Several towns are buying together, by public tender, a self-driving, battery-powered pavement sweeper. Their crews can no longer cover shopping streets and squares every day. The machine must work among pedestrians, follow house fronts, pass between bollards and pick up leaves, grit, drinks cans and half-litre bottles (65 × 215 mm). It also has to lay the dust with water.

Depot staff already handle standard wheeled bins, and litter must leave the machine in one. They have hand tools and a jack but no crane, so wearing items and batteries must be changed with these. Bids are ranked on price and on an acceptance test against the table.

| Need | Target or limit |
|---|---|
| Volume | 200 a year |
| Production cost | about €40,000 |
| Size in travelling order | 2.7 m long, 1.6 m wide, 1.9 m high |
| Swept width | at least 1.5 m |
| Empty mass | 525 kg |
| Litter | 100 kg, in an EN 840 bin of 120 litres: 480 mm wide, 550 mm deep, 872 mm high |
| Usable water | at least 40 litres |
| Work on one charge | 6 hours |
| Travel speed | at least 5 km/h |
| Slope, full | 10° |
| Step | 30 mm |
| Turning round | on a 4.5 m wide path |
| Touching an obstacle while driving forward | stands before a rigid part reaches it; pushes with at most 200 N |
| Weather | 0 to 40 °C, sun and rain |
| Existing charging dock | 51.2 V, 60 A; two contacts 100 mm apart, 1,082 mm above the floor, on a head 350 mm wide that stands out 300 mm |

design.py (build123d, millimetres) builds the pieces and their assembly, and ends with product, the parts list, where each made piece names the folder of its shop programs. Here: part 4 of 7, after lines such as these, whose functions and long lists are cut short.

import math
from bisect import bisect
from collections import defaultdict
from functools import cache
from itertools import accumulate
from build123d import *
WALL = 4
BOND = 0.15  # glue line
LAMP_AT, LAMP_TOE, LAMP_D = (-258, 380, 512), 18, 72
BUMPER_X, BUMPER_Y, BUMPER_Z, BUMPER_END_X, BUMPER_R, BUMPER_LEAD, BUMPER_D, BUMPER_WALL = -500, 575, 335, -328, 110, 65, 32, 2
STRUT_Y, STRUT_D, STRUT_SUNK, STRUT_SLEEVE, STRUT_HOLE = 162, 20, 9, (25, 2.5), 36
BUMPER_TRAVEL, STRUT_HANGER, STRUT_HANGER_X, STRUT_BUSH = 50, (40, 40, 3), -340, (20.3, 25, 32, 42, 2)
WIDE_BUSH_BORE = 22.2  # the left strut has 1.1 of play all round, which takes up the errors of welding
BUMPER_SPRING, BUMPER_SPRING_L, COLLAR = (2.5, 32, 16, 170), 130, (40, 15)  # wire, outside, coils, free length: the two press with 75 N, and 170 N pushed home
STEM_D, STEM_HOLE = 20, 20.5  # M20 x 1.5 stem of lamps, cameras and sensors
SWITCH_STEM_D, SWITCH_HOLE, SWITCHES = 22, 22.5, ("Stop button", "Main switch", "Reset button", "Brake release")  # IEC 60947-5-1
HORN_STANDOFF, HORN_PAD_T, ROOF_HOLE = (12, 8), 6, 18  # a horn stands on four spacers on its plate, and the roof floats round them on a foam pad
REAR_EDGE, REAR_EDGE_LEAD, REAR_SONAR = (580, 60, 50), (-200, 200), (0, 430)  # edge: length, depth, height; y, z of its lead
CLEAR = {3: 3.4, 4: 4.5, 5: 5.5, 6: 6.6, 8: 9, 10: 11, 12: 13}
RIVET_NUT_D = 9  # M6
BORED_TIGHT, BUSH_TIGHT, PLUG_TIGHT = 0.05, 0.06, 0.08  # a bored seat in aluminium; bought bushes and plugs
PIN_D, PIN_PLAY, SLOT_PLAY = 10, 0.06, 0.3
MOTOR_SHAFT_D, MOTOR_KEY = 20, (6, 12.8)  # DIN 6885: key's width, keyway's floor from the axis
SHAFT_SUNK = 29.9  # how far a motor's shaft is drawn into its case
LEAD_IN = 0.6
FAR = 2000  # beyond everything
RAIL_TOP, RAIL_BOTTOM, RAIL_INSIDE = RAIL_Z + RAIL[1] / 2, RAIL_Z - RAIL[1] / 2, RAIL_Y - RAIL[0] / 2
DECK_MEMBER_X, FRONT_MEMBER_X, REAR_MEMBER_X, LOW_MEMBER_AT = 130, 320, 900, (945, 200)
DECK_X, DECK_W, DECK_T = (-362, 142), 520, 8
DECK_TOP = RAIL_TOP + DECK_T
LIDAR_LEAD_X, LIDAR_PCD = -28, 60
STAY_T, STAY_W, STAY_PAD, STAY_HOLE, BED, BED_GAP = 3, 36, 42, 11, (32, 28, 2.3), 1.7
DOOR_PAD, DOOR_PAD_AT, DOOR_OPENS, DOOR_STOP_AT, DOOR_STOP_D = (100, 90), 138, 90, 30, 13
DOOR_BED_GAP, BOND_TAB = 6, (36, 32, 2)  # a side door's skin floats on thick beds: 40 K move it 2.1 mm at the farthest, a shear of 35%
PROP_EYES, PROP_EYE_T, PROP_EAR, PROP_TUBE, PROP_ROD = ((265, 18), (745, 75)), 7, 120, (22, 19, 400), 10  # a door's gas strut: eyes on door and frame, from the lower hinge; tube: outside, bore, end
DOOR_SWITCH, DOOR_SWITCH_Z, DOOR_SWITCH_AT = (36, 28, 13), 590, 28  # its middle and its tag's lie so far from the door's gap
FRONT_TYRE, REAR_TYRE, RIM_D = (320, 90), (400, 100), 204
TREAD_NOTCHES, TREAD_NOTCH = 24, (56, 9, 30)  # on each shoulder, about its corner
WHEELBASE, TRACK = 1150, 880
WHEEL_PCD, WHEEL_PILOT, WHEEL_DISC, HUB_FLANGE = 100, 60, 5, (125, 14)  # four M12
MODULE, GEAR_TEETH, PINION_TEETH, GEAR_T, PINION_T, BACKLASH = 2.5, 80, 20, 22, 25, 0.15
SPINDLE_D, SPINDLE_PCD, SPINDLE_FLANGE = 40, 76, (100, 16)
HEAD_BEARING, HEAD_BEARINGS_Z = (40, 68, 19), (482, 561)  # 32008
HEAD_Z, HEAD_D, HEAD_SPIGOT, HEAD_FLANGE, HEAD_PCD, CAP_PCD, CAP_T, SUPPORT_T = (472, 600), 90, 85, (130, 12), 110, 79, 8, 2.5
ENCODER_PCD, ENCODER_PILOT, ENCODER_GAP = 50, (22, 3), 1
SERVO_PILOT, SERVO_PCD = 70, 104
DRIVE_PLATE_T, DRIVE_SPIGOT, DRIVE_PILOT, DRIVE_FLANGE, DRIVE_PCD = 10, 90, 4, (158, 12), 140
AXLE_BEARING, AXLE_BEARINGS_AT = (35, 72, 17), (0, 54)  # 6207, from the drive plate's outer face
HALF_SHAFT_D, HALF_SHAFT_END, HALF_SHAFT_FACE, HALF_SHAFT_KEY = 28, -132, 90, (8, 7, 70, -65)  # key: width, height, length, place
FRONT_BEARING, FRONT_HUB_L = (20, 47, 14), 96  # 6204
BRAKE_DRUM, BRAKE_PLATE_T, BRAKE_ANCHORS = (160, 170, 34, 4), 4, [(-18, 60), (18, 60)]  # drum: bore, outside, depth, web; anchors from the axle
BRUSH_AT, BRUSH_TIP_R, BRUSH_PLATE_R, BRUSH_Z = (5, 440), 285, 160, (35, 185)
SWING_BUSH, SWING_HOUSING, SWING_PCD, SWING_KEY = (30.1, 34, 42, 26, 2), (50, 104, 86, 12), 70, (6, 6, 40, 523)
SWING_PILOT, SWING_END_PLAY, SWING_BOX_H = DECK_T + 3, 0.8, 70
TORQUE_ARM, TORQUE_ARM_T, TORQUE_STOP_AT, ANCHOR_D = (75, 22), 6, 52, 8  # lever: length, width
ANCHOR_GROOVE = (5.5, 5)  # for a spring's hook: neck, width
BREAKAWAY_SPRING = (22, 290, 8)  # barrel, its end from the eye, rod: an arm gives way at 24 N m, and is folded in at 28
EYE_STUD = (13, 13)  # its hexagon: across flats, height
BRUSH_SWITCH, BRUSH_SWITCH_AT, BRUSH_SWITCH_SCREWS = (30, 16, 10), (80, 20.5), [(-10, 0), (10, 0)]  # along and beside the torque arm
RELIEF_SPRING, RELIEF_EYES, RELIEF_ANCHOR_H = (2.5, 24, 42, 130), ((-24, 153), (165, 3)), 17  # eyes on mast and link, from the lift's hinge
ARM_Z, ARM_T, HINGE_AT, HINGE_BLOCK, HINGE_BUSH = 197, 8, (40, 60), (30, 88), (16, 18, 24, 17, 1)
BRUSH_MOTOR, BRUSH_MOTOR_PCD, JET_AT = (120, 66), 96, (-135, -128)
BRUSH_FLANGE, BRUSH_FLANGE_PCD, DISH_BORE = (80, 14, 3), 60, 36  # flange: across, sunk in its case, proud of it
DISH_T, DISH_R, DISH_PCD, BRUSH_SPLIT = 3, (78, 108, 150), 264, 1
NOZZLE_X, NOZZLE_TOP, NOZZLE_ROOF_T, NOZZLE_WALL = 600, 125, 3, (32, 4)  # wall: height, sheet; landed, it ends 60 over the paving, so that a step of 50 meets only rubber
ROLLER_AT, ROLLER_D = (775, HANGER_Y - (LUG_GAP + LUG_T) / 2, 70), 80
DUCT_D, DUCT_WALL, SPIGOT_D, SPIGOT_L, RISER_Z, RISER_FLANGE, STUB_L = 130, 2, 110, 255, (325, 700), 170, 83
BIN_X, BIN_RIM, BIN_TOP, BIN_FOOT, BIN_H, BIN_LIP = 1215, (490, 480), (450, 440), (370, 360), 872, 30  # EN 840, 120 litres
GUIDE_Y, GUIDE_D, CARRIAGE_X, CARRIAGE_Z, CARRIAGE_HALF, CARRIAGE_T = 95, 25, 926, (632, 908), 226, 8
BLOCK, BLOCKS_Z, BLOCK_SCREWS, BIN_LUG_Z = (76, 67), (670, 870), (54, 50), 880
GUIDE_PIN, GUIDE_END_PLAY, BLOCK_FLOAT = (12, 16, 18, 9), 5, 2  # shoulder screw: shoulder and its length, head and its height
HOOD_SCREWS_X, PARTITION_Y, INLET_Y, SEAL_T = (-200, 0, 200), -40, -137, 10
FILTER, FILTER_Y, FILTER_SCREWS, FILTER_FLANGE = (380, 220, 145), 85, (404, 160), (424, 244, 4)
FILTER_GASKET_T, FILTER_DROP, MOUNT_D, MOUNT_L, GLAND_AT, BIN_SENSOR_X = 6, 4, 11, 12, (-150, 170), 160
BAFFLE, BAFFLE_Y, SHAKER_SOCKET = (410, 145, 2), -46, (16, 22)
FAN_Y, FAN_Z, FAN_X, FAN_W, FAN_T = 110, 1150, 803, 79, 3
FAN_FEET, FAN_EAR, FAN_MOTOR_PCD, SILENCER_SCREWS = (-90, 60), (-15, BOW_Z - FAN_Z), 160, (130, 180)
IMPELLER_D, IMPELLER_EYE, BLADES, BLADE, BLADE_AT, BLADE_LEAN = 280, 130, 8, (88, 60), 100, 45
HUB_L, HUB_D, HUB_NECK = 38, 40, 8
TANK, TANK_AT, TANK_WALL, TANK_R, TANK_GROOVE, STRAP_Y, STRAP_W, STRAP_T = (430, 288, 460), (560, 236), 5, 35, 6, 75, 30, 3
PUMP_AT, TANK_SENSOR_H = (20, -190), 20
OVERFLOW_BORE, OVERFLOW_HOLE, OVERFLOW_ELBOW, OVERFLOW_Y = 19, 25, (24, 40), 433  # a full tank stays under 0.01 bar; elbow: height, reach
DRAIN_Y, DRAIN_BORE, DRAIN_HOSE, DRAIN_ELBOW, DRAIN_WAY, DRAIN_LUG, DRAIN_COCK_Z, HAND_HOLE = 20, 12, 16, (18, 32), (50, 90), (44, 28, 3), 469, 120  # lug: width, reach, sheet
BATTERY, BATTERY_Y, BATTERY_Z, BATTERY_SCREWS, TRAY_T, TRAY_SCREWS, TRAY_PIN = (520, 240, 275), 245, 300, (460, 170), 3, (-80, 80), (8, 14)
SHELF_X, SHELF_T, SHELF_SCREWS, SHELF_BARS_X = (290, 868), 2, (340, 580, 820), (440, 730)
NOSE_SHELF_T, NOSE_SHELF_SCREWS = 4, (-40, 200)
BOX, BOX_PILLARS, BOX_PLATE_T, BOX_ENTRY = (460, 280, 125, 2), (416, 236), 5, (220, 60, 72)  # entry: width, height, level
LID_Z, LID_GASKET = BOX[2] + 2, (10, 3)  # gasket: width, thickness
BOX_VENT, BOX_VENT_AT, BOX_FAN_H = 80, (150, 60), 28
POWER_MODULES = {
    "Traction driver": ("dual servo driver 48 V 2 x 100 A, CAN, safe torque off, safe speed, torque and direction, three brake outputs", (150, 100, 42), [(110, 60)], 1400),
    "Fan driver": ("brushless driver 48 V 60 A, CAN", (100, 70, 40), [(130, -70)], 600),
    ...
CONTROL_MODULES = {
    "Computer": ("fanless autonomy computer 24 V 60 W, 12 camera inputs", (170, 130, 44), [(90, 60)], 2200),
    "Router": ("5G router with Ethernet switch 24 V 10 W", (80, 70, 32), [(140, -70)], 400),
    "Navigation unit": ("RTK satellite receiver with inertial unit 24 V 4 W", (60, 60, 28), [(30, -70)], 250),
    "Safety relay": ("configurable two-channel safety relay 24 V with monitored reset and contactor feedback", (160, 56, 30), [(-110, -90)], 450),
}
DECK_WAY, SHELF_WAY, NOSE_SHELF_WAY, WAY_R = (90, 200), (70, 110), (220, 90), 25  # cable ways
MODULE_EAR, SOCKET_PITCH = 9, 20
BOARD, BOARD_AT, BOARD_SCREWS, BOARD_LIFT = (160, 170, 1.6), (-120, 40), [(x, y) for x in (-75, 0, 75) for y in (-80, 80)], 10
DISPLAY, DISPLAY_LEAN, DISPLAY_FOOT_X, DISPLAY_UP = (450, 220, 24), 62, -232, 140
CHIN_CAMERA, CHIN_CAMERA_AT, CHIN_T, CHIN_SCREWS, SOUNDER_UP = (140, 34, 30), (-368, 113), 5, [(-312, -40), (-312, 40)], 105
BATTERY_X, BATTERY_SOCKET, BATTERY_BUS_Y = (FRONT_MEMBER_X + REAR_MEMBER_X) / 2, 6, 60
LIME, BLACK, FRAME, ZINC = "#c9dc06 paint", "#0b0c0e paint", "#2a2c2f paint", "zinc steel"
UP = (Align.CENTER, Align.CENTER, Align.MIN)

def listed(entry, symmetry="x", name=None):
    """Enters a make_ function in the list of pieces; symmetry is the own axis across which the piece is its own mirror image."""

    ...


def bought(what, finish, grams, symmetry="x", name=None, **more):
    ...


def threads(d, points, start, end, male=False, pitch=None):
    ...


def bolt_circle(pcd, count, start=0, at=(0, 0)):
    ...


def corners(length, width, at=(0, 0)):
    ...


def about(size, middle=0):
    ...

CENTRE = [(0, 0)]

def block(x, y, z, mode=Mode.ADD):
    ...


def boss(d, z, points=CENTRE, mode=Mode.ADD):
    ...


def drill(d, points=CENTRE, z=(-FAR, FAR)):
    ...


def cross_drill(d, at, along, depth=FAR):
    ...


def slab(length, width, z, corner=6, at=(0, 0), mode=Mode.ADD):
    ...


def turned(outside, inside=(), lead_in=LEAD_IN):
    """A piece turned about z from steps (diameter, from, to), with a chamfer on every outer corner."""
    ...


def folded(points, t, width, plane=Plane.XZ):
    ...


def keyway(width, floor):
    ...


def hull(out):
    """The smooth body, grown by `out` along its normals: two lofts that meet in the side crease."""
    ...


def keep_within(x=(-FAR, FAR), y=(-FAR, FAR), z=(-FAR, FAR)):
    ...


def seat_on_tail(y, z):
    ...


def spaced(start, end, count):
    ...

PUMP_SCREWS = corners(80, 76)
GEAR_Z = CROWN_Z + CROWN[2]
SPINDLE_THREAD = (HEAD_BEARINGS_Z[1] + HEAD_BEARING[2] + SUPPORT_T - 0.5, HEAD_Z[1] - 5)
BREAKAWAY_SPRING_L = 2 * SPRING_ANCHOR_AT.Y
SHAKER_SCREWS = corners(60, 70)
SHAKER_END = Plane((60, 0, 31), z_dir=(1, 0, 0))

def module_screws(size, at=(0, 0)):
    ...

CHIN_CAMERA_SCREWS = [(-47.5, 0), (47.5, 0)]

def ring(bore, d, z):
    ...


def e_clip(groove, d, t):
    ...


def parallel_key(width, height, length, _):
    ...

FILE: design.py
def flanged_bush(bore, d, flange, length, flange_t):
    with BuildPart() as bush:
        turned([(d + BUSH_TIGHT, flange_t - length, 0), (flange, 0, flange_t)], [(bore, flange_t - length, flange_t)], lead_in=0.4)
    return bush.part


def bearing(number, what, sizes, grams):
    bore, d, width = sizes
    race = round(bore + 0.32 * (d - bore), 1)
    bought(what, "steel", round(grams * 0.3), name=f"Inner ring {number}")(lambda: ring(bore, race, (0, width)))
    bought(what, "steel", round(grams * 0.7), name=f"Outer ring {number}")(lambda: ring(race + 0.1, d, (0, width)))


bearing(6204, "sealed ball bearing 6204-2RS, 20 x 47 x 14", FRONT_BEARING, 110)
bearing(6207, "sealed ball bearing 6207-2RS, 35 x 72 x 17", AXLE_BEARING, 290)
bearing(32008, "tapered roller bearing 32008, 40 x 68 x 19", HEAD_BEARING, 280)
listed({"bought": "DIN6799 8"}, "y", "Small clip")(lambda: e_clip(8, 16, 1))
listed({"bought": "DIN6799 12"}, "y", "Large clip")(lambda: e_clip(12, 23, 1.3))
bought("polymer thrust washer 10 x 20 x 1", "white plastic", 1, name="Thrust washer")(lambda: ring(10.2, 20, (0, 1)))
bought("shaft end washer 8.4 x 30 x 4", ZINC, 20, name="End washer M8")(lambda: ring(8.4, 30, (0, 4)))
bought("shaft end washer 10.5 x 44 x 5", ZINC, 55, name="End washer M10")(lambda: ring(10.5, 44, (0, 5)))
bought("flush rivet nut M6 x 14, knurled", ZINC, 4, name="Rivet nut", threads=threads(6, CENTRE, 0, -14))(lambda: ring(6, RIVET_NUT_D, (-14, 0)))
bought("nylon spacer 3.2 x 6 x 10", "white plastic", 1, name="Board spacer")(lambda: ring(3.2, 6, (0, BOARD_LIFT)))
bought("radial lip seal 50 x 68 x 8", "black rubber", 25, name="Lip seal", material="rubber NBR")(lambda: ring(50, 68, (0, 8)))
bought("parallel key DIN 6885 A 8 x 7 x 70", "steel", 30, name="Axle key")(lambda: parallel_key(*HALF_SHAFT_KEY))
bought("parallel key DIN 6885 A 6 x 6 x 40", "steel", 11, name="Post key")(lambda: parallel_key(*SWING_KEY))
bought("flanged polymer plain bearing 30 x 34 x 26", "dark grey plastic", 9, name="Swing bush")(lambda: flanged_bush(*SWING_BUSH))
bought("flanged low-friction polymer plain bearing 20 x 25 x 42, running clearance 0.3", "white plastic", 9, name="Strut bush")(lambda: flanged_bush(*STRUT_BUSH))
bought("flanged low-friction polymer plain bearing 22 x 25 x 42", "white plastic", 7, name="Wide strut bush")(lambda: flanged_bush(WIDE_BUSH_BORE, *STRUT_BUSH[1:]))
bought("slit clamp collar 20 x 40 x 15", "stainless steel", 100, name="Clamp collar")(lambda: ring(STRUT_D, COLLAR[0], (0, COLLAR[1])))
bought("support washer DIN 988, 40 x 50 x 2.5", "steel", 14, name="Support washer")(lambda: ring(SPINDLE_D + 0.2, 50, (0, SUPPORT_T)))
bought("flanged polymer plain bearing 16 x 18 x 17", "dark grey plastic", 2, name="Hinge bush")(lambda: flanged_bush(*HINGE_BUSH))


def bearing_nut(bore, face, d, height):
    with BuildPart() as nut:
        turned([(face, 0, 2), (d, 2, height)], [(bore, 0, height)], lead_in=0)
        with PolarLocations(d / 2, 4):
            Box(5, 6, 20, mode=Mode.SUBTRACT)
    return nut.part


bought("self-locking bearing nut KM8, M40 x 1.5", "steel", 85, name="Lock nut", threads=threads(SPINDLE_D, CENTRE, 0, 9, pitch=1.5))(lambda: bearing_nut(SPINDLE_D, 48, 58, 9))
bought("self-locking bearing nut KM7, M35 x 1.5", "steel", 55, name="Axle nut", threads=threads(AXLE_BEARING[0], CENTRE, 0, 8, pitch=1.5))(lambda: bearing_nut(AXLE_BEARING[0], 44, 52, 8))


@listed({"bought": "ISO2338 8x14"})
def make_tray_pin():
    with BuildPart() as pin:
        turned([(TRAY_PIN[0], 0, TRAY_PIN[1])], lead_in=0.8)
    return pin.part


@bought("spacer rivet nut M6, head 12 x 8", ZINC, 9, threads=threads(6, CENTRE, HORN_STANDOFF[1], -14))
def make_spacer_nut():
    with BuildPart() as nut:
        turned([(RIVET_NUT_D, -14, 0), (HORN_STANDOFF[0], 0, HORN_STANDOFF[1])], [(6, -14, HORN_STANDOFF[1])], lead_in=0)
    return nut.part


@bought("slit membrane grommet for a 20 mm hole", "black rubber", 4, material="rubber EPDM")
def make_lead_grommet():
    with BuildPart() as plug:
        turned([(STEM_HOLE + 1.2, -WALL - 2, -WALL), (STEM_HOLE, -WALL, 0), (STEM_HOLE + 6, 0, 2)], [(5, -WALL - 2, 2)], lead_in=0)
    return plug.part


STUD_THREAD = threads(8, CENTRE, 0, -TORQUE_ARM_T, True)


@bought(f"grooved spring anchor M8, groove at {RELIEF_ANCHOR_H}", "stainless steel", 14, threads=STUD_THREAD)
def make_short_spring_anchor():
    with BuildPart() as anchor:
        with BuildSketch():
            RegularPolygon(5, 6, major_radius=False)
        extrude(amount=3)
        boss(ANCHOR_D, (-TORQUE_ARM_T, RELIEF_ANCHOR_H + 8))
        add(ring(ANCHOR_GROOVE[0], 2 * ANCHOR_D, about(ANCHOR_GROOVE[1], RELIEF_ANCHOR_H)), mode=Mode.SUBTRACT)
    return anchor.part


@bought("gas spring mounting stud M8, steel 8.8, pin 10 with a groove for a DIN 6799 clip", ZINC, 24, threads=STUD_THREAD)
def make_eye_stud():
    flats, height = EYE_STUD
    groove = height + PROP_EYE_T + 0.5
    with BuildPart() as stud:
        with BuildSketch():
            RegularPolygon(flats / 2, 6, major_radius=False)
        extrude(amount=height)
        turned([(8, -TORQUE_ARM_T, 0), (PIN_D, 0, groove), (8, groove, groove + 1.3), (PIN_D, groove + 1.3, groove + 4)], lead_in=0)
        chamfer(stud.edges().sort_by(Axis.Z)[-1], LEAD_IN)
    return stud.part


def adhesive_bed(t):
    with BuildPart() as bed:
        slab(*BED[:2], (0, t), 4)
    return bed.part


for title, depth, grams in (("Adhesive", BED[2], 2.5), ("Thick adhesive", BED[2] - BED_GAP + DOOR_BED_GAP, 7)):
    what = f"elastic polyurethane structural adhesive, a bed of 32 x 28 x {depth:.1f}"
    bought(what, "black rubber", grams, name=title, material="rubber PU")(lambda depth=depth: adhesive_bed(depth))


@bought("diametral encoder magnet in a brass M8 carrier", "brass", 15, threads=threads(8, CENTRE, 0, -12, True))
def make_encoder_magnet():
    with BuildPart() as magnet:
        with BuildSketch():
            RegularPolygon(6.5, 6, major_radius=False)
        extrude(amount=HEAD_Z[1] + CAP_T - ENCODER_PILOT[1] - ENCODER_GAP - SPINDLE_THREAD[1])
        boss(8, (-12, 0))
    return magnet.part


def panel_nut(d):
    with BuildPart() as nut:
        with BuildSketch():
            RegularPolygon(d / 2 + 2, 6, major_radius=False)
        extrude(amount=6)
        drill(d)
    return nut.part


for title, d in (("Panel nut", STEM_D), ("Switch nut", SWITCH_STEM_D)):
    bought(f"nylon panel nut M{d} x 1.5", "black plastic", 3, name=title, threads=threads(d, CENTRE, 0, 6, pitch=1.5))(lambda d=d: panel_nut(d))


PILLAR_H = LID_Z - BOX[3] - BOX_PLATE_T


@bought("hexagon pillar M6 x 120, male-female", ZINC, 60, threads=threads(6, CENTRE, 0, -18, True) + threads(6, CENTRE, PILLAR_H, PILLAR_H - 16))
def make_pillar():
    with BuildPart() as pillar:
        with BuildSketch():
            RegularPolygon(5, 6, major_radius=False)
        extrude(amount=PILLAR_H)
        boss(6, (-18, 0))
        drill(6, z=(PILLAR_H - 16, PILLAR_H))
    return pillar.part


# ---------------------------------------------------------------- bought units: wheels and drives
def tyre(d, width):
    with BuildPart() as rubber:
        add(ring(RIM_D, d, about(width)))
        fillet(rubber.edges().filter_by(GeomType.CIRCLE).group_by(SortBy.RADIUS)[-1], 20)
        for z in (-15, 15):
            add(ring(d - 10, d + 2, about(5, z)), mode=Mode.SUBTRACT)
        with Locations(*[(0, 0, z) for z in about(width)]), PolarLocations(d / 2, TREAD_NOTCHES):
            Box(*TREAD_NOTCH, mode=Mode.SUBTRACT)
    return rubber.part


def rim(width, disc_at):
    with BuildPart() as wheel:
        add(ring(RIM_D - 8, RIM_D, about(width - 4)))
        add(ring(WHEEL_PILOT, RIM_D - 8, about(WHEEL_DISC, disc_at)))
        drill(CLEAR[12], bolt_circle(WHEEL_PCD, 4, 45))
        drill(26, bolt_circle(158, 8, 22.5))
    return wheel.part


REAR_DISC_AT = RAIL_INSIDE + HALF_SHAFT_FACE + WHEEL_DISC / 2 - TRACK / 2
FRONT_WHEEL, REAR_WHEEL = "solid-tyred steel wheel 320 x 90, 4 x 100", "solid-tyred steel wheel 400 x 100, 4 x 100"
bought(FRONT_WHEEL, "#55585c rubber", 4800, name="Front tyre", material="rubber NR")(lambda: tyre(*FRONT_TYRE))
bought(FRONT_WHEEL, "black paint", 2600, name="Front rim")(lambda: rim(FRONT_TYRE[1], 0))
bought(REAR_WHEEL, "black rubber", 10400, name="Rear tyre", material="rubber NR")(lambda: tyre(*REAR_TYRE))
bought(REAR_WHEEL, "black paint", 2800, name="Rear rim")(lambda: rim(REAR_TYRE[1], REAR_DISC_AT))

TRACTION = "servo gearmotor 48 V 1.5 kW 3000 rpm with encoder and spring-applied brake with hand release, bevel-planetary gearbox 40:1, keyed hollow output 28 with clamp hub"
STEERING = "servo gearmotor 48 V 400 W 3000 rpm with encoder, planetary gearbox 16:1"
SWINGING = "motor 24 V 40 W with self-locking worm gearbox and output potentiometer, 3.5 rpm, 35 N m, hollow output 20"
SPINNING = "flat brushless motor 48 V 200 W with Hall sensors and sealed planetary gearbox 25:1, flange output"
BLOWING = "brushless motor 48 V 2 kW 5000 rpm with Hall sensors"
SMALL_RAM = "linear actuator 24 V 36 W 750 N, stroke 50, self-locking, with potentiometer and end switches"
LARGE_RAM = "linear actuator 24 V 72 W 2500 N, stroke 150, self-locking, with potentiometer and end switches"
GEARBOX_END = -118


def motor_shaft(name, motor, grams, shoulder, length):
    """A motor's output along +z: shoulder, shaft with its key, and an M8 hole in the end."""
    end = shoulder + length

    @bought(motor, "steel", grams, "y", name, threads=threads(8, CENTRE, end, end - 20))
    def make_motor_shaft():
        with BuildPart() as shaft:
            turned([(26, 0, shoulder), (MOTOR_SHAFT_D, shoulder, end)])
            block((0, MOTOR_KEY[1] - 0.3), about(MOTOR_KEY[0]), (shoulder + 3, end - 3))
            drill(8, z=(end - 20, FAR))
        return shaft.part

@bought(TRACTION, "dark grey paint", 17500, threads=threads(10, bolt_circle(DRIVE_PCD, 4, 45), -DRIVE_PLATE_T, -DRIVE_PLATE_T - 22))
def make_traction_motor():
    face, middle = -DRIVE_PLATE_T, (GEARBOX_END - DRIVE_PLATE_T) / 2
    with BuildPart() as unit:
        slab(150, 150, (GEARBOX_END, face), 25)
        drill(45.2)
        drill(DRIVE_SPIGOT, z=(face - DRIVE_PILOT - 1, face))  # centring recess, H7
        drill(10, bolt_circle(DRIVE_PCD, 4, 45), (face - 22, face))
        for start, end, size, corner in ((75, 165, 96, 44), (165, 330, 104, 14), (330, 385, 90, 30)):  # planetary stage, motor, brake and encoder
            with BuildSketch(Plane((0, start, middle), (1, 0, 0), (0, 1, 0))):
                RectangleRounded(size, size, corner)
            extrude(amount=end - start)
        block((-74, -50), (285, 325), about(44, middle))  # socket
    return unit.part


@bought(TRACTION, "steel", 900, "y")
def make_traction_output():
    with BuildPart() as quill:
        start, end = HALF_SHAFT_END + 1, -DRIVE_PLATE_T - DRIVE_PILOT
        turned([(54, start, GEARBOX_END - 1), (45, GEARBOX_END - 1, end)], [(HALF_SHAFT_D + 0.04, start, end)], lead_in=1)
        block((-FAR, 0), about(2), (start, GEARBOX_END - 1), Mode.SUBTRACT)  # the clamp hub's slit; it is drawn shut last, wherever the shaft has come to lie
        keyway(HALF_SHAFT_KEY[0], HALF_SHAFT_D / 2 + 3.3)
    return quill.part


@bought("brake drum 160 x 30, pilot 60, 4 x 100", "black paint", 1250, material="cast iron")
def make_brake_drum():
    bore, d, depth, web = BRAKE_DRUM
    with BuildPart() as drum:
        turned([(d, 0, depth)], [(WHEEL_PILOT, 0, web), (bore, web, depth)])
        drill(CLEAR[8], bolt_circle(WHEEL_PCD, 4))
        drill(CLEAR[12], bolt_circle(WHEEL_PCD, 4, 45))
    return drum.part


@bought("spring-applied shoe brake for a drum 160 x 30, 200 N m, held off by 24 V 20 W, with hand release", "black paint", 1700, threads=threads(8, BRAKE_ANCHORS, 0, 14))
def make_front_brake():
    bore, d, depth, _ = BRAKE_DRUM
    with BuildPart() as brake:
        turned([(d, 0, BRAKE_PLATE_T), (bore - 1, BRAKE_PLATE_T, depth - 5)], [(28.2, 0, BRAKE_PLATE_T), (WHEEL_PILOT + 10, BRAKE_PLATE_T, depth - 5)])
        drill(8, BRAKE_ANCHORS, (0, 14))
    return brake.part


@bought(STEERING, "dark grey paint", 3900)
def make_steering_motor():
    with BuildPart() as unit:
        boss(SERVO_PILOT, (-5, 0))
        slab(92, 92, (0, 10))
        boss(80, (10, 95))
        slab(60, 60, (95, 215), 8)
        block((30, 48), about(24), (170, 200))  # socket
        drill(CLEAR[6], bolt_circle(SERVO_PCD, 4, 45))
        drill(26.1, z=(-5, 30))
    return unit.part


PINION_Z = GEAR_Z - 1.5
motor_shaft("Steering shaft", STEERING, 300, DECK_TOP + SHAFT_SUNK - PINION_Z - PINION_T, PINION_T - 1)


@bought("absolute magnetic encoder 14 bit, CAN, 24 V", "black plastic", 110)
def make_steering_encoder():
    with BuildPart() as encoder:
        turned([(ENCODER_PILOT[0] - 0.06, -ENCODER_PILOT[1], 0), (60, 0, 4), (36, 4, 26)])
        drill(CLEAR[4], bolt_circle(ENCODER_PCD, 3, 60))
    return encoder.part


@bought(SWINGING, "aluminium", 2300, "y", threads=threads(6, bolt_circle(SWING_PCD, 4, 45), 0, 14))
def make_swing_motor():
    with BuildPart() as unit:
        slab(110, 84, (0, SWING_BOX_H), 22, (13, 0))
        with Locations(Plane((60, 0, 37), z_dir=(1, 0, 0))):
            Cylinder(29, 115, align=UP)
        drill(34.1)
        drill(6, bolt_circle(SWING_PCD, 4, 45), (0, 14))
    return unit.part


@bought(SWINGING, "steel", 300, "y")
def make_swing_output():
    with BuildPart() as quill:
        turned([(34, 0, SWING_BOX_H + 0.1), (42, SWING_BOX_H + 0.1, SWING_BOX_H + 1)], [(MOTOR_SHAFT_D + 0.04, 0, SWING_BOX_H + 1)])
        keyway(*MOTOR_KEY)
    return quill.part


@bought(SPINNING, "aluminium", 2920, threads=threads(8, bolt_circle(BRUSH_MOTOR_PCD, 4, 45), 0, -16))
def make_brush_motor():
    d, length = BRUSH_MOTOR
    with BuildPart() as unit:
        turned([(d, -length, 0), (49.6, 0, ARM_T + 8)])  # the lead leaves the pilot sideways, flat on the arm
        drill(8, bolt_circle(BRUSH_MOTOR_PCD, 4, 45), (-16, 0))
        drill(BRUSH_FLANGE[0] + 0.1, z=(-length, BRUSH_FLANGE[1] - length))
    return unit.part


@bought(SPINNING, "steel", 400, threads=threads(6, bolt_circle(BRUSH_FLANGE_PCD, 4, 45), 0, 12))
def make_brush_shaft():
    d, sunk, proud = BRUSH_FLANGE
    with BuildPart() as flange:
        turned([(DISH_BORE - 0.3, -DISH_T, 0), (d, 0, proud + sunk - 0.1)])
        drill(6, bolt_circle(BRUSH_FLANGE_PCD, 4, 45), (0, 12))
    return flange.part


@bought(BLOWING, "dark grey paint", 7200, threads=threads(6, bolt_circle(FAN_MOTOR_PCD, 4, 45), 0, 10))
def make_fan_motor():
    with BuildPart() as unit:
        slab(132, 132, (0, 10), 8)
        turned([(39.6, -3, 0), (104, 0, 155)])
        with Locations((0, 0, 80)), PolarLocations(54, 16, 11.25):
            Box(10, 3, 130)
        drill(6, bolt_circle(FAN_MOTOR_PCD, 4, 45))
        drill(26.1, z=(-3, 30))
    return unit.part


motor_shaft("Fan rotor", BLOWING, 230, SHAFT_SUNK + FAN_T + 2, HUB_L - 1)


@bought("backward-bladed aluminium fan wheel 280, to 6000 rpm, balanced to G6.3 on its hub, bore 20 H7 with keyway", "aluminium", 1400, material="aluminium")
def make_impeller():
    back = HUB_NECK + FAN_T
    with BuildPart() as wheel:
        with Locations((0, 0, back)), PolarLocations(BLADE_AT, BLADES):
            Box(BLADE[0], FAN_T, BLADE[1], rotation=(0, 0, BLADE_LEAN), align=UP)
        add(ring(IMPELLER_EYE, IMPELLER_D, (back + BLADE[1], back + BLADE[1] + FAN_T)))
        turned([(HUB_D, 0, back - FAN_T), (IMPELLER_D, back - FAN_T, back), (HUB_D, back, HUB_L)], [(MOTOR_SHAFT_D, 0, HUB_L)])
        keyway(*MOTOR_KEY)
    return wheel.part


def ram_case(length, tube_d, thick, motor_l, pin):
    """An actuator along +z from its rear eye; the motor stands on its +x side."""
    with BuildPart() as case:
        boss(20, (-11, 22))
        slab(2 * thick - 2, thick, (22, 52), thick / 2 - 3, (thick / 2 - 1, 0))
        boss(tube_d, (52, length))
        boss(thick - 8, (52, 52 + motor_l), [(thick - 3, 0)])
        drill(20.1, z=(30, length))
        cross_drill(PIN_D, (0, 0, 0), pin)
    return case.part


def ram_rod(length):
    with BuildPart() as rod:
        boss(20, (-length, 11))
        cross_drill(PIN_D, (0, 0, 0), (0, 1, 0))
    return rod.part


bought(SMALL_RAM, "aluminium", 750, "y", "Small actuator")(lambda: ram_case(140, 30, 40, 62, (0, 1, 0)))
bought(SMALL_RAM, "stainless steel", 130, "y", "Small actuator rod")(lambda: ram_rod(130))
bought(LARGE_RAM, "aluminium", 2100, "y", "Large actuator")(lambda: ram_case(255, 36, 46, 85, (1, 0, 0)))
bought(LARGE_RAM, "stainless steel", 350, "y", "Large actuator rod")(lambda: ram_rod(245))


GAS_STRUT = "gas strut 10/22, 150 N, 803 long, stroke 340, with end damping and eyes of 10"  # it holds the open door with 37 N m, and shutting takes 30 N
PROP_OPEN = (Vector(PROP_EYES[0]).rotate(Axis.Z, -DOOR_OPENS) - Vector(PROP_EYES[1])).length
PROP_NECK, PROP_GLAND = 24, PROP_TUBE[2] - 15


def strut_eye(way):
    """A flat eye at the origin, whose neck runs that way along z."""
    with BuildSketch(Plane.XZ, mode=Mode.PRIVATE) as outline:
        Circle(PIN_D)
        with Locations((0, way * PROP_NECK / 2)):
            Rectangle(PROP_ROD + 2, PROP_NECK)
        Circle(PIN_D / 2 + 0.1, mode=Mode.SUBTRACT)
    extrude(outline.sketch, amount=PROP_EYE_T / 2, both=True)


@bought(GAS_STRUT, "black paint", 340)
def make_gas_strut():
    d, bore, end = PROP_TUBE
    with BuildPart() as barrel:
        strut_eye(1)
        boss(d, (PROP_NECK, end))
        drill(bore, z=(PROP_NECK + 6, PROP_GLAND))
        drill(PROP_ROD + 0.1, z=(PROP_GLAND, end))
    return barrel.part


@bought(GAS_STRUT, "chrome", 280)
def make_gas_strut_rod():
    """Its piston meets the gland when the door is open."""
    piston = PROP_GLAND - PROP_OPEN
    with BuildPart() as rod:
        strut_eye(-1)
        turned([(PROP_TUBE[1] - 0.1, piston - 10, piston), (PROP_ROD, piston, -2 * PROP_NECK), (PROP_EYE_T - 1, -2 * PROP_NECK, -PROP_NECK)], lead_in=0)
    return rod.part


@bought("gas traction spring 8/22, pulls with 350 N, 338 long, stroke 125, oil-damped to 40 mm/s inward, eyes of 10", "black paint", 430)
def make_breakaway_spring():
    """Lets a folded brush arm back onto its stop at 33 degrees a second, which the worm gearbox bears."""
    d, end, rod = BREAKAWAY_SPRING
    with BuildPart() as spring:
        strut_eye(1)
        mirror(about=Plane.XY.offset(BREAKAWAY_SPRING_L / 2))
        turned([(d, PROP_NECK, end), (rod, end, BREAKAWAY_SPRING_L - PROP_NECK)], lead_in=0)
    return spring.part


SEGMENT_SCREWS = bolt_circle(DISH_PCD, 6, 30)[:3]


@bought("half segment of a side brush 570 mm, polypropylene bristles in a block", "#62666d plastic", 1200, material="PP", threads=threads(6, SEGMENT_SCREWS, BRUSH_Z[1], BRUSH_Z[1] - 16))
def make_brush():
    """A worn half is drawn out sideways, with the robot on its wheels."""
    (tips, top), tufts = BRUSH_Z, 48
    star = lambda r, depth: [Vector(r - depth * (k % 2), 0).rotate(Axis.Z, 180 * k / tufts) for k in range(2 * tufts)]
    with BuildPart() as brush:
        for z, r in ((tips, BRUSH_TIP_R), (top - 14, BRUSH_PLATE_R + 6)):
            with BuildSketch(Plane.XY.offset(z)):
                Polygon(*star(r, r / 32), align=None)
        loft(ruled=True)
        boss(2 * BRUSH_PLATE_R, (top - 18, top))
        with Locations((0, 0, tips)):
            Cone(BRUSH_TIP_R - 70, DISH_R[1] + 14, top - tips - 20, align=UP, mode=Mode.SUBTRACT)
        drill(2 * DISH_R[1] + 18)
        drill(6, SEGMENT_SCREWS, (top - 16, top))
        keep_within(y=(BRUSH_SPLIT / 2, FAR))
    return brush.part


@bought("nylon wheel 80 x 20, plain bore 10", "black plastic", 90)
def make_nozzle_roller():
    with BuildPart() as roller:
        add(ring(PIN_D + 0.1, ROLLER_D, about(20)))
        fillet(roller.edges().filter_by(GeomType.CIRCLE).group_by(SortBy.RADIUS)[-1], 5)
    return roller.part


GUIDE_BASE = CARRIAGE_X - REAR_MEMBER_X


def guide_block(side_play):
    with BuildPart() as housing:
        block(about(BLOCK[0]), about(BLOCK[1]), (-25.5, GUIDE_BASE))
        with BuildSketch(Plane.XZ):
            SlotCenterToCenter(side_play, GUIDE_D + 0.1) if side_play else Circle((GUIDE_D + 0.1) / 2)
        extrude(amount=BLOCK[1], both=True, mode=Mode.SUBTRACT)
        drill(8, corners(*BLOCK_SCREWS), (GUIDE_BASE - 16, GUIDE_BASE))
    return housing.part


for title, kind, play in (("Guide block", "self-aligning", 0), ("Floating guide block", "self-aligning and floating", BLOCK_FLOAT)):
    tapped = threads(8, corners(*BLOCK_SCREWS), GUIDE_BASE, GUIDE_BASE - 16)
    bought(f"{kind} linear plain bearing block, size SC25, for 25 mm shaft", "aluminium", 550, name=title, threads=tapped)(lambda play=play: guide_block(play))


@bought("socket shoulder screw, shoulder 12 x 16, thread M10", "blackened steel", 38, threads=threads(10, CENTRE, 0, -16, True))
def make_guide_pin():
    d, length, head, height = GUIDE_PIN
    with BuildPart() as screw:
        turned([(10, -16, 0), (d, 0, length), (head, length, length + height)], lead_in=0.4)
        with BuildSketch(Plane.XY.offset(length + height)):
            RegularPolygon(3, 6, major_radius=False)
        extrude(amount=-5, mode=Mode.SUBTRACT)
    return screw.part


# ---------------------------------------------------------------- bought units: air and water
@bought("wheeled bin EN 840, 120 litres, without lid", "#2f6b3a plastic", 8500, material="HDPE")
def make_bin():
    with BuildPart() as tub:
        for inset, mode in ((0, Mode.ADD), (4, Mode.SUBTRACT)):
            for z, (length, width) in ((inset, BIN_FOOT), (BIN_H, BIN_TOP)):
                with BuildSketch(Plane.XY.offset(z)):
                    RectangleRounded(length - 2 * inset, width - 2 * inset, 30 - inset)
            loft(mode=mode)
            if not inset:
                slab(*BIN_RIM, (BIN_H - BIN_LIP, BIN_H), 40)
        for x, z, d, spans in ((290, BIN_H - 15, 26, [(-170, 170)]), (205, 100, 22, [(-200, 200)]), (205, 100, 200, [(-236, -196), (196, 236)])):
            for start, end in spans:  # handle, axle and wheels
                with Locations(Plane((x, start, z), z_dir=(0, 1, 0))):
                    Cylinder(d / 2, end - start, align=UP)
        for y in (-140, 140):
            block((240, 290), about(16, y), (BIN_H - 25, BIN_H - 5))
            block((188, 205), about(16, y), (92, 108))
    return tub.part


@bought("water-repellent polyester panel filter 380 x 220 x 145, 62 pleats, 3.7 m2, with shaker bridge", "#e8e4d8 plastic", 3400, threads=threads(6, SHAKER_SCREWS, FILTER[2], FILTER[2] - 11))
def make_filter():
    length, width, height = FILTER
    with BuildPart() as panel:
        slab(*FILTER_FLANGE[:2], (-FILTER_FLANGE[2], 0))
        slab(length, width, (0, height), 4)
        with GridLocations(12, 1, 31, 1):
            Box(10, width - 16, FAR, mode=Mode.SUBTRACT)
        block(about(84), about(width), (height - 12, height))
        drill(6, SHAKER_SCREWS, (height - 11, height))
        drill(MOUNT_D, corners(*FILTER_SCREWS))
    return panel.part


@bought("rubber isolating bush with a steel sleeve, for M6", "black rubber", 6)
def make_filter_mount():
    """The filter hangs softly on four of these, so that the shaker moves it and not the hood."""
    seat = -FILTER_DROP - FILTER_FLANGE[2]
    with BuildPart() as mount:
        turned([(18, -MOUNT_L, seat), (MOUNT_D, seat, 0)], [(CLEAR[6], -MOUNT_L, 0)])
    return mount.part


def footed_motor(d, length, screws):
    with BuildPart() as unit:
        slab(2 * screws[-1][0] + 16, 2 * screws[-1][1] + 16, (0, 8))
        with Locations(Plane((0, 0, d / 2 + 4), z_dir=(1, 0, 0))):
            Cylinder(d / 2, length)
        drill(CLEAR[6], screws)
    return unit.part


@bought("eccentric vibration motor 24 V 30 W with a keyed M12 socket", "aluminium", 1100, "y")
def make_shaker():
    with BuildPart() as shaker:
        add(footed_motor(54, 120, SHAKER_SCREWS))
        with Locations(SHAKER_END):
            Cylinder(SHAKER_SOCKET[0] / 2, SHAKER_SOCKET[1], align=UP)
    return shaker.part


bought("diaphragm water pump 24 V 40 W 4 bar with strainer and pressure switch", "black plastic", 900, name="Pump")(lambda: footed_motor(60, 160, PUMP_SCREWS))
HOSE_START, HOSE_END, HOSE_BEND, HOSE_WALL = RISER_Z[1] - 45, 945, 190, 3


@bought("wire-reinforced polyurethane suction hose, bore 130", "grey rubber", 900, material="TPU")
def make_hose():
    with BuildPart() as hose:
        with BuildLine() as way:
            cuff = Line((NOZZLE_X, 0, HOSE_START), (NOZZLE_X, 0, RISER_Z[1] + 20))
            over = Vector(NOZZLE_X, INLET_Y, FAN_Z - HOSE_BEND)
            out = TangentArc(cuff @ 1, (cuff @ 1 + over) / 2, tangent=(0, 0, 1))
            TangentArc(out @ 1, over, tangent=out % 1)
            elbow = TangentArc(over, (NOZZLE_X + HOSE_BEND, INLET_Y, FAN_Z), tangent=(0, 0, 1))
            Line(elbow @ 1, (HOSE_END, INLET_Y, FAN_Z))
        with BuildSketch(Plane(cuff @ 0)):
            Circle(DUCT_D / 2 + HOSE_WALL)
            Circle(DUCT_D / 2, mode=Mode.SUBTRACT)
        sweep(path=way.line)
    return hose.part


bought("worm-drive hose clamp 120-140", "stainless steel", 45, name="Hose clamp")(lambda: ring(DUCT_D + 2 * HOSE_WALL, DUCT_D + 2 * HOSE_WALL + 2, about(12)))


# ---------------------------------------------------------------- bought units: electrics and fittings
@bought("lithium iron phosphate battery 51.2 V 135 Ah with management board on CAN, protection, thermistors and a 125 A fuse", "#30343a paint", 54000, "y", threads=threads(8, corners(*BATTERY_SCREWS), 0, 16))
def make_battery():
    length, width, height = BATTERY
    with BuildPart() as pack:
        slab(length, width, (0, height), 10)
        drill(8, corners(*BATTERY_SCREWS), (0, 16))
        block((-length / 2 - BATTERY_SOCKET, -length / 2), about(56), (height - 48, height - 12))  # two-pole socket
        for y in about(2 * BATTERY_BUS_Y):
            block((-length / 2 - BATTERY_SOCKET, -length / 2), about(16, y), (height - 38, height - 22))  # CAN, in and out
    return pack.part


def module(size):
    length, width, height = size
    with BuildPart() as unit:
        slab(length + 2 * MODULE_EAR + 2, min(width, 30), (0, 4), 3)
        slab(length, width, (0, height - 8), 3)
        block(about(length * 0.8), about(width * 0.65), (height - 8, height))  # keyed sockets
        drill(CLEAR[4], module_screws(size))
    return unit.part


for title, (what, size, _, grams) in (POWER_MODULES | CONTROL_MODULES).items():
    bought(what, "#3a3f47 paint", grams, name=title)(lambda size=size: module(size))


def grommet(length, width, t, corner):
    """Lines an opening in a sheet that lies under z = 0."""
    with BuildPart() as lining:
        for grow, z in ((5, (0, 3)), (0, (-t, 0)), (0.6, (-t - 2, -t))):
            slab(length + 2 * grow, width + 2 * grow, z, corner + grow)
        slab(length - 6, width - 6, about(FAR), corner - 3, mode=Mode.SUBTRACT)
    return lining.part


bought("snap-in cable entry 220 x 60 with a foam seal round the cables, IP54", "black rubber", 60, name="Cable entry", material="TPE")(lambda: grommet(*BOX_ENTRY[:2], BOX[3], 10))
for title, way, t in (("Deck", DECK_WAY, DECK_T), ("Shelf", SHELF_WAY, SHELF_T), ("Nose shelf", NOSE_SHELF_WAY, NOSE_SHELF_T)):
    bought(f"grommet strip for {t} mm sheet, cut to length", "black rubber", 30, name=f"{title} grommet", material="TPE")(lambda way=way, t=t: grommet(*way, t, WAY_R))


def box_vent(height):
    """A louvred hood with a filter mat, which snaps into a box's wall."""
    with BuildPart() as vent:
        for grow, z in ((6, (0, height)), (0, (-BOX[3], 0)), (0.5, (-BOX[3] - 2, -BOX[3]))):
            slab(BOX_VENT + 2 * grow, BOX_VENT + 2 * grow, z, 4 + grow)
        slab(BOX_VENT - 3, BOX_VENT - 3, (-FAR, height - 2), 3, mode=Mode.SUBTRACT)
        with Locations((0, 0, height)), GridLocations(1, 9, 1, 8):
            Box(BOX_VENT - 12, 5, 6, mode=Mode.SUBTRACT)
    return vent.part


bought("snap-in filter fan 24 V 5 W, 50 m3/h, IP54", "dark grey plastic", 220, name="Box fan", material="ABS")(lambda: box_vent(BOX_FAN_H))
bought("snap-in outlet filter, IP54", "dark grey plastic", 70, name="Box filter", material="ABS")(lambda: box_vent(10))


@bought("sunlight-readable display 450 x 220, 24 V 25 W, VESA 100", "black plastic", 2400, threads=threads(4, corners(100, 100), 0, 8))
def make_display():
    with BuildPart() as display:
        slab(*DISPLAY[:2], (0, DISPLAY[2]))
        drill(4, corners(100, 100), (0, 8))
    return display.part


@bought("sealed stereo depth camera 140 mm, USB, 4 W", "aluminium", 260, threads=threads(4, CHIN_CAMERA_SCREWS, 0, 8))
def make_depth_camera():
    width, height, depth = CHIN_CAMERA
    with BuildPart() as camera:
        slab(width, height, (0, depth), 10)
        drill(12, [(-48, 0), (0, 0), (48, 0)], (depth - 1, depth))
        drill(4, CHIN_CAMERA_SCREWS, (0, 8))
    return camera.part


@bought("ribbon safety contact strip 24 V, two channels, trips at 25 N, self-adhesive", "#3c3e40 rubber", 160, "y", material="rubber EPDM")
def make_contact_strip():
    """Runs round both corners to the bumper's tips."""
    back = BUMPER_END_X - BUMPER_X
    with BuildPart() as strip:
        with BuildLine() as way:
            FilletPolyline((back, -BUMPER_Y), (0, -BUMPER_Y), (0, BUMPER_Y), (back, BUMPER_Y), radius=BUMPER_R)
        with BuildSketch(Plane.YZ.offset(back)), Locations((-BUMPER_Y, 0)):
            Circle(BUMPER_D / 2 + 3)
            Circle(BUMPER_D / 2, mode=Mode.SUBTRACT)
            Rectangle(BUMPER_D, 18, align=(Align.MAX, Align.CENTER), mode=Mode.INTERSECT)
        sweep(path=way.line)
    return strip.part


@bought("hollow rubber safety edge 60 x 50, 24 V, two channels, trips at 50 N, overtravel 40, self-adhesive", "black rubber", 650, "y", material="rubber EPDM")
def make_rear_safety_edge():
    length, depth, height = REAR_EDGE
    with BuildPart() as edge:
        for y in spaced(*about(length), 9):
            with BuildSketch(Plane(seat_on_tail(y, REAR_EDGE_LEAD[1]).origin, (1, 0, 0), (0, -1, 0))):
                RectangleRounded(2 * depth, height, 20)
        loft()
        add(hull(BOND), mode=Mode.SUBTRACT)
    return edge.part


def potted(length, width, height):
    with BuildPart() as unit:
        slab(length, width, (0, height), 4)
    return unit.part


bought("coded safety door switch 24 V, two channels, range 35", "yellow plastic", 40, name="Door switch")(lambda: potted(*DOOR_SWITCH))
bought("coded tag for a door interlock", "yellow plastic", 20, name="Door tag")(lambda: potted(*DOOR_SWITCH))


@bought("ribbed plug for tube 32 x 2", "black plastic", 6, material="LDPE")
def make_tube_plug():
    with BuildPart() as plug:
        turned([(BUMPER_D - 2 * BUMPER_WALL + PLUG_TIGHT, -12, 0), (BUMPER_D, 0, 5)], lead_in=0.8)
    return plug.part


@bought("inductive safety switch 24 V, two channels, range 4, side sensing", "yellow plastic", 25)
def make_brush_switch():
    """Opens as soon as a brush's torque arm leaves its stop."""
    with BuildPart() as switch:
        add(potted(*BRUSH_SWITCH))
        drill(CLEAR[4], BRUSH_SWITCH_SCREWS)
    return switch.part


LIDAR = "32-line spinning lidar, 100 x 103, 24 V 12 W, Ethernet"


@bought(LIDAR, "aluminium", 800, threads=threads(5, bolt_circle(LIDAR_PCD, 3), 0, 10))
def make_lidar():
    with BuildPart() as lidar:
        turned([(104, 0, 24), (90, 24, 88), (98, 88, 103)])
        fillet(lidar.edges().sort_by(Axis.Z)[-1], 0.5)
        drill(5, bolt_circle(LIDAR_PCD, 3), (0, 10))
    return lidar.part


bought(LIDAR, "black plastic", 200, name="Lidar window")(lambda: ring(90, 100, (24, 88)))
STEM_L = 22


def fitting(name, what, finish, grams, steps, bore=0):
    """A unit with a round head on a threaded stem; steps are the head's diameters and heights."""
    stem_d = SWITCH_STEM_D if name in SWITCHES else STEM_D

    @bought(what, finish, grams, name=name, threads=threads(stem_d, CENTRE, 0, -STEM_L, True, 1.5))
    def make_fitting():
        levels = [0, *accumulate(h for _, h in steps)]
        outside = [(stem_d, -STEM_L, 0), *[(d, a, b) for (d, _), a, b in zip(steps, levels, levels[1:])]]
        with BuildPart() as unit:
            turned(outside, [(bore, -STEM_L, levels[-1])] if bore else ())
        return unit.part


CAM_LOCK = "quarter-turn cam lock with detent, key operated"
fitting("Head lamp", "round LED lamp 24 V 10 W", "#8d9296 plastic", 160, [(LAMP_D, 7), (56, 3), (26, 3)])
fitting("Camera", "sealed camera 2 MP, GMSL, 2 W", "#565b66 plastic", 55, [(38, 5), (24, 5), (14, 2)])
fitting("Horn camera", "sealed fisheye camera 2 MP, GMSL, 2 W, screw-in", "#565b66 plastic", 55, [(38, 5), (24, 5), (14, 2)])
fitting("Sonar", "ultrasonic sensor 24 V 1 W, CAN", "#74787c plastic", 45, [(44, 5), (26, 3)])
fitting("Antenna", "satellite and 5G antenna, 110 mm", "#d8dadf plastic", 320, [(36, 8), (110, 22), (96, 10)])
fitting("Stop button", "twist-release emergency stop switch, two channels", "red plastic", 60, [(32, 6), (20, 10), (40, 12)])
fitting("Charge contact", "insulated charging contact 60 A", "copper", 110, [(56, 12)])
fitting("Main switch", "key switch 48 V 10 A", "black plastic", 50, [(34, 5), (24, 14)])
fitting("Tail lamp", "round LED tail lamp 24 V 3 W", "red plastic", 70, [(LAMP_D, 10)])
fitting("Reset button", "reset push button switch 24 V", "blue plastic", 30, [(30, 6), (22, 3)])
fitting("Brake release", "hold-to-run push button switch 24 V 5 A", "yellow plastic", 40, [(30, 6), (22, 3)])
fitting("Sounder", "sealed warning sounder 24 V 2 W, 95 dB", "black plastic", 60, [(50, 20)])
fitting("Bin sensor", "ultrasonic level sensor 24 V 1 W, CAN", "#74787c plastic", 45, [(44, 5), (26, 3)])
fitting("Cable gland", "cable gland M20 for 6 to 12 mm", "black plastic", 10, [(27, 5), (22, 14)], 6.5)
fitting("Water inlet", "self-sealing water coupling with a flow regulator, 10 litres a minute", "brass", 70, [(34, 6), (18, 18)], 10)
fitting("Drain cock", "twist-open bulkhead drain cock with a tail for 12 mm hose", "brass", 110, [(28, 10), (36, 22), (18, 12)], DRAIN_BORE)
fitting("Spray jet", "flat-fan water jet with anti-drip valve 0.7 bar and push-fit stem", "stainless steel", 40, [(26, 8), (14, 10)], 3)
fitting("Lock body", CAM_LOCK, "chrome", 45, [(30, 5)], 12.1)


TONGUE_Z = -STEM_L - 3.1


@bought(CAM_LOCK, "chrome", 22, "y", threads=threads(5, CENTRE, TONGUE_Z + 0.3, TONGUE_Z + 13))
def make_lock_barrel():
    with BuildPart() as barrel:
        turned([(12, TONGUE_Z + 3, 5.1), (18, 5.1, 9)], lead_in=0)
        slab(8, 8, (TONGUE_Z + 0.3, TONGUE_Z + 3), 0)
        drill(5, z=(TONGUE_Z, TONGUE_Z + 13))
        block(about(10), about(2), (6, 9), Mode.SUBTRACT)
    return barrel.part


@bought("cranked tongue for a cam lock, 8 mm square", ZINC, 22, "y")
def make_lock_tongue():
    back = -WALL - BED_GAP - STAY_T - 4.2
    with BuildPart() as tongue:
        folded([(-9, TONGUE_Z), (24, TONGUE_Z), (24, back), (42, back)], 3, 16)
        slab(8.1, 8.1, about(FAR), 0, mode=Mode.SUBTRACT)
    return tongue.part


@bought("push-in tank grommet with hose tail", "black rubber", 12, material="rubber EPDM")
def make_tank_grommet():
    with BuildPart() as grommet:
        turned([(STEM_HOLE + 1.4, -TANK_WALL - 4, -TANK_WALL), (STEM_HOLE, -TANK_WALL, 0), (30, 0, 4), (13, 4, 18)], [(8, -TANK_WALL - 4, 18)])
    return grommet.part


@bought("ultrasonic level sensor 24 V 1 W, CAN, in a push-in rubber body", "black rubber", 40, material="rubber EPDM")
def make_tank_sensor():
    with BuildPart() as sensor:
        turned([(STEM_HOLE + 1.4, -TANK_WALL - 4, -TANK_WALL), (STEM_HOLE, -TANK_WALL, 0), (36, 0, TANK_SENSOR_H)])
    return sensor.part


def tank_elbow(hole, hose, bore, height, reach):
    with BuildPart() as elbow:
        turned([(hole + 1.4, -TANK_WALL - 4, -TANK_WALL), (hole, -TANK_WALL, 0), (hole + 9, 0, height + hose / 2 + 3)])
        with Locations(Plane((0, 0, height), z_dir=(0, 1, 0))):
            Cylinder(hose / 2, reach, align=UP)
            Cylinder(bore / 2, reach, align=UP, mode=Mode.SUBTRACT)
        drill(bore + 1, z=(-FAR, height + hose / 2 - 1))
    return elbow.part


@bought("push-in tank grommet with an elbow for 19 mm hose", "black rubber", 30, material="rubber EPDM")
def make_overflow_elbow():
    return tank_elbow(OVERFLOW_HOLE, OVERFLOW_HOLE, OVERFLOW_BORE, *OVERFLOW_ELBOW)


@bought("push-in tank grommet with an elbow for 12 mm hose", "black rubber", 20, material="rubber EPDM")
def make_drain_elbow():
    return tank_elbow(STEM_HOLE, DRAIN_HOSE, DRAIN_BORE, *DRAIN_ELBOW)


@bought("expanding tank stopper with a wing nut, for a hand hole of 120", "black rubber", 240, material="rubber EPDM")
def make_cleaning_cap():
    with BuildPart() as cap:
        turned([(HAND_HOLE + 1.4, -TANK_WALL - 8, -TANK_WALL), (HAND_HOLE, -TANK_WALL, 0), (HAND_HOLE + 20, 0, 5), (24, 5, 16)])
        slab(70, 8, (8, 28), 3)
    return cap.part


# ---------------------------------------------------------------- putting it together
COPIES, BODIES = defaultdict(list), defaultdict(list)
JOINS, JOINTS, LOOPS, DRIVES, STOPS, COUPLES, SPRINGS, ORDER = ([] for _ in range(8))
SIDES = {"right": 1, "left": -1}
X, Y, Z = Vector(1, 0, 0), Vector(0, 1, 0), Vector(0, 0, 1)
FLIP = Rot(180, 0, 0)
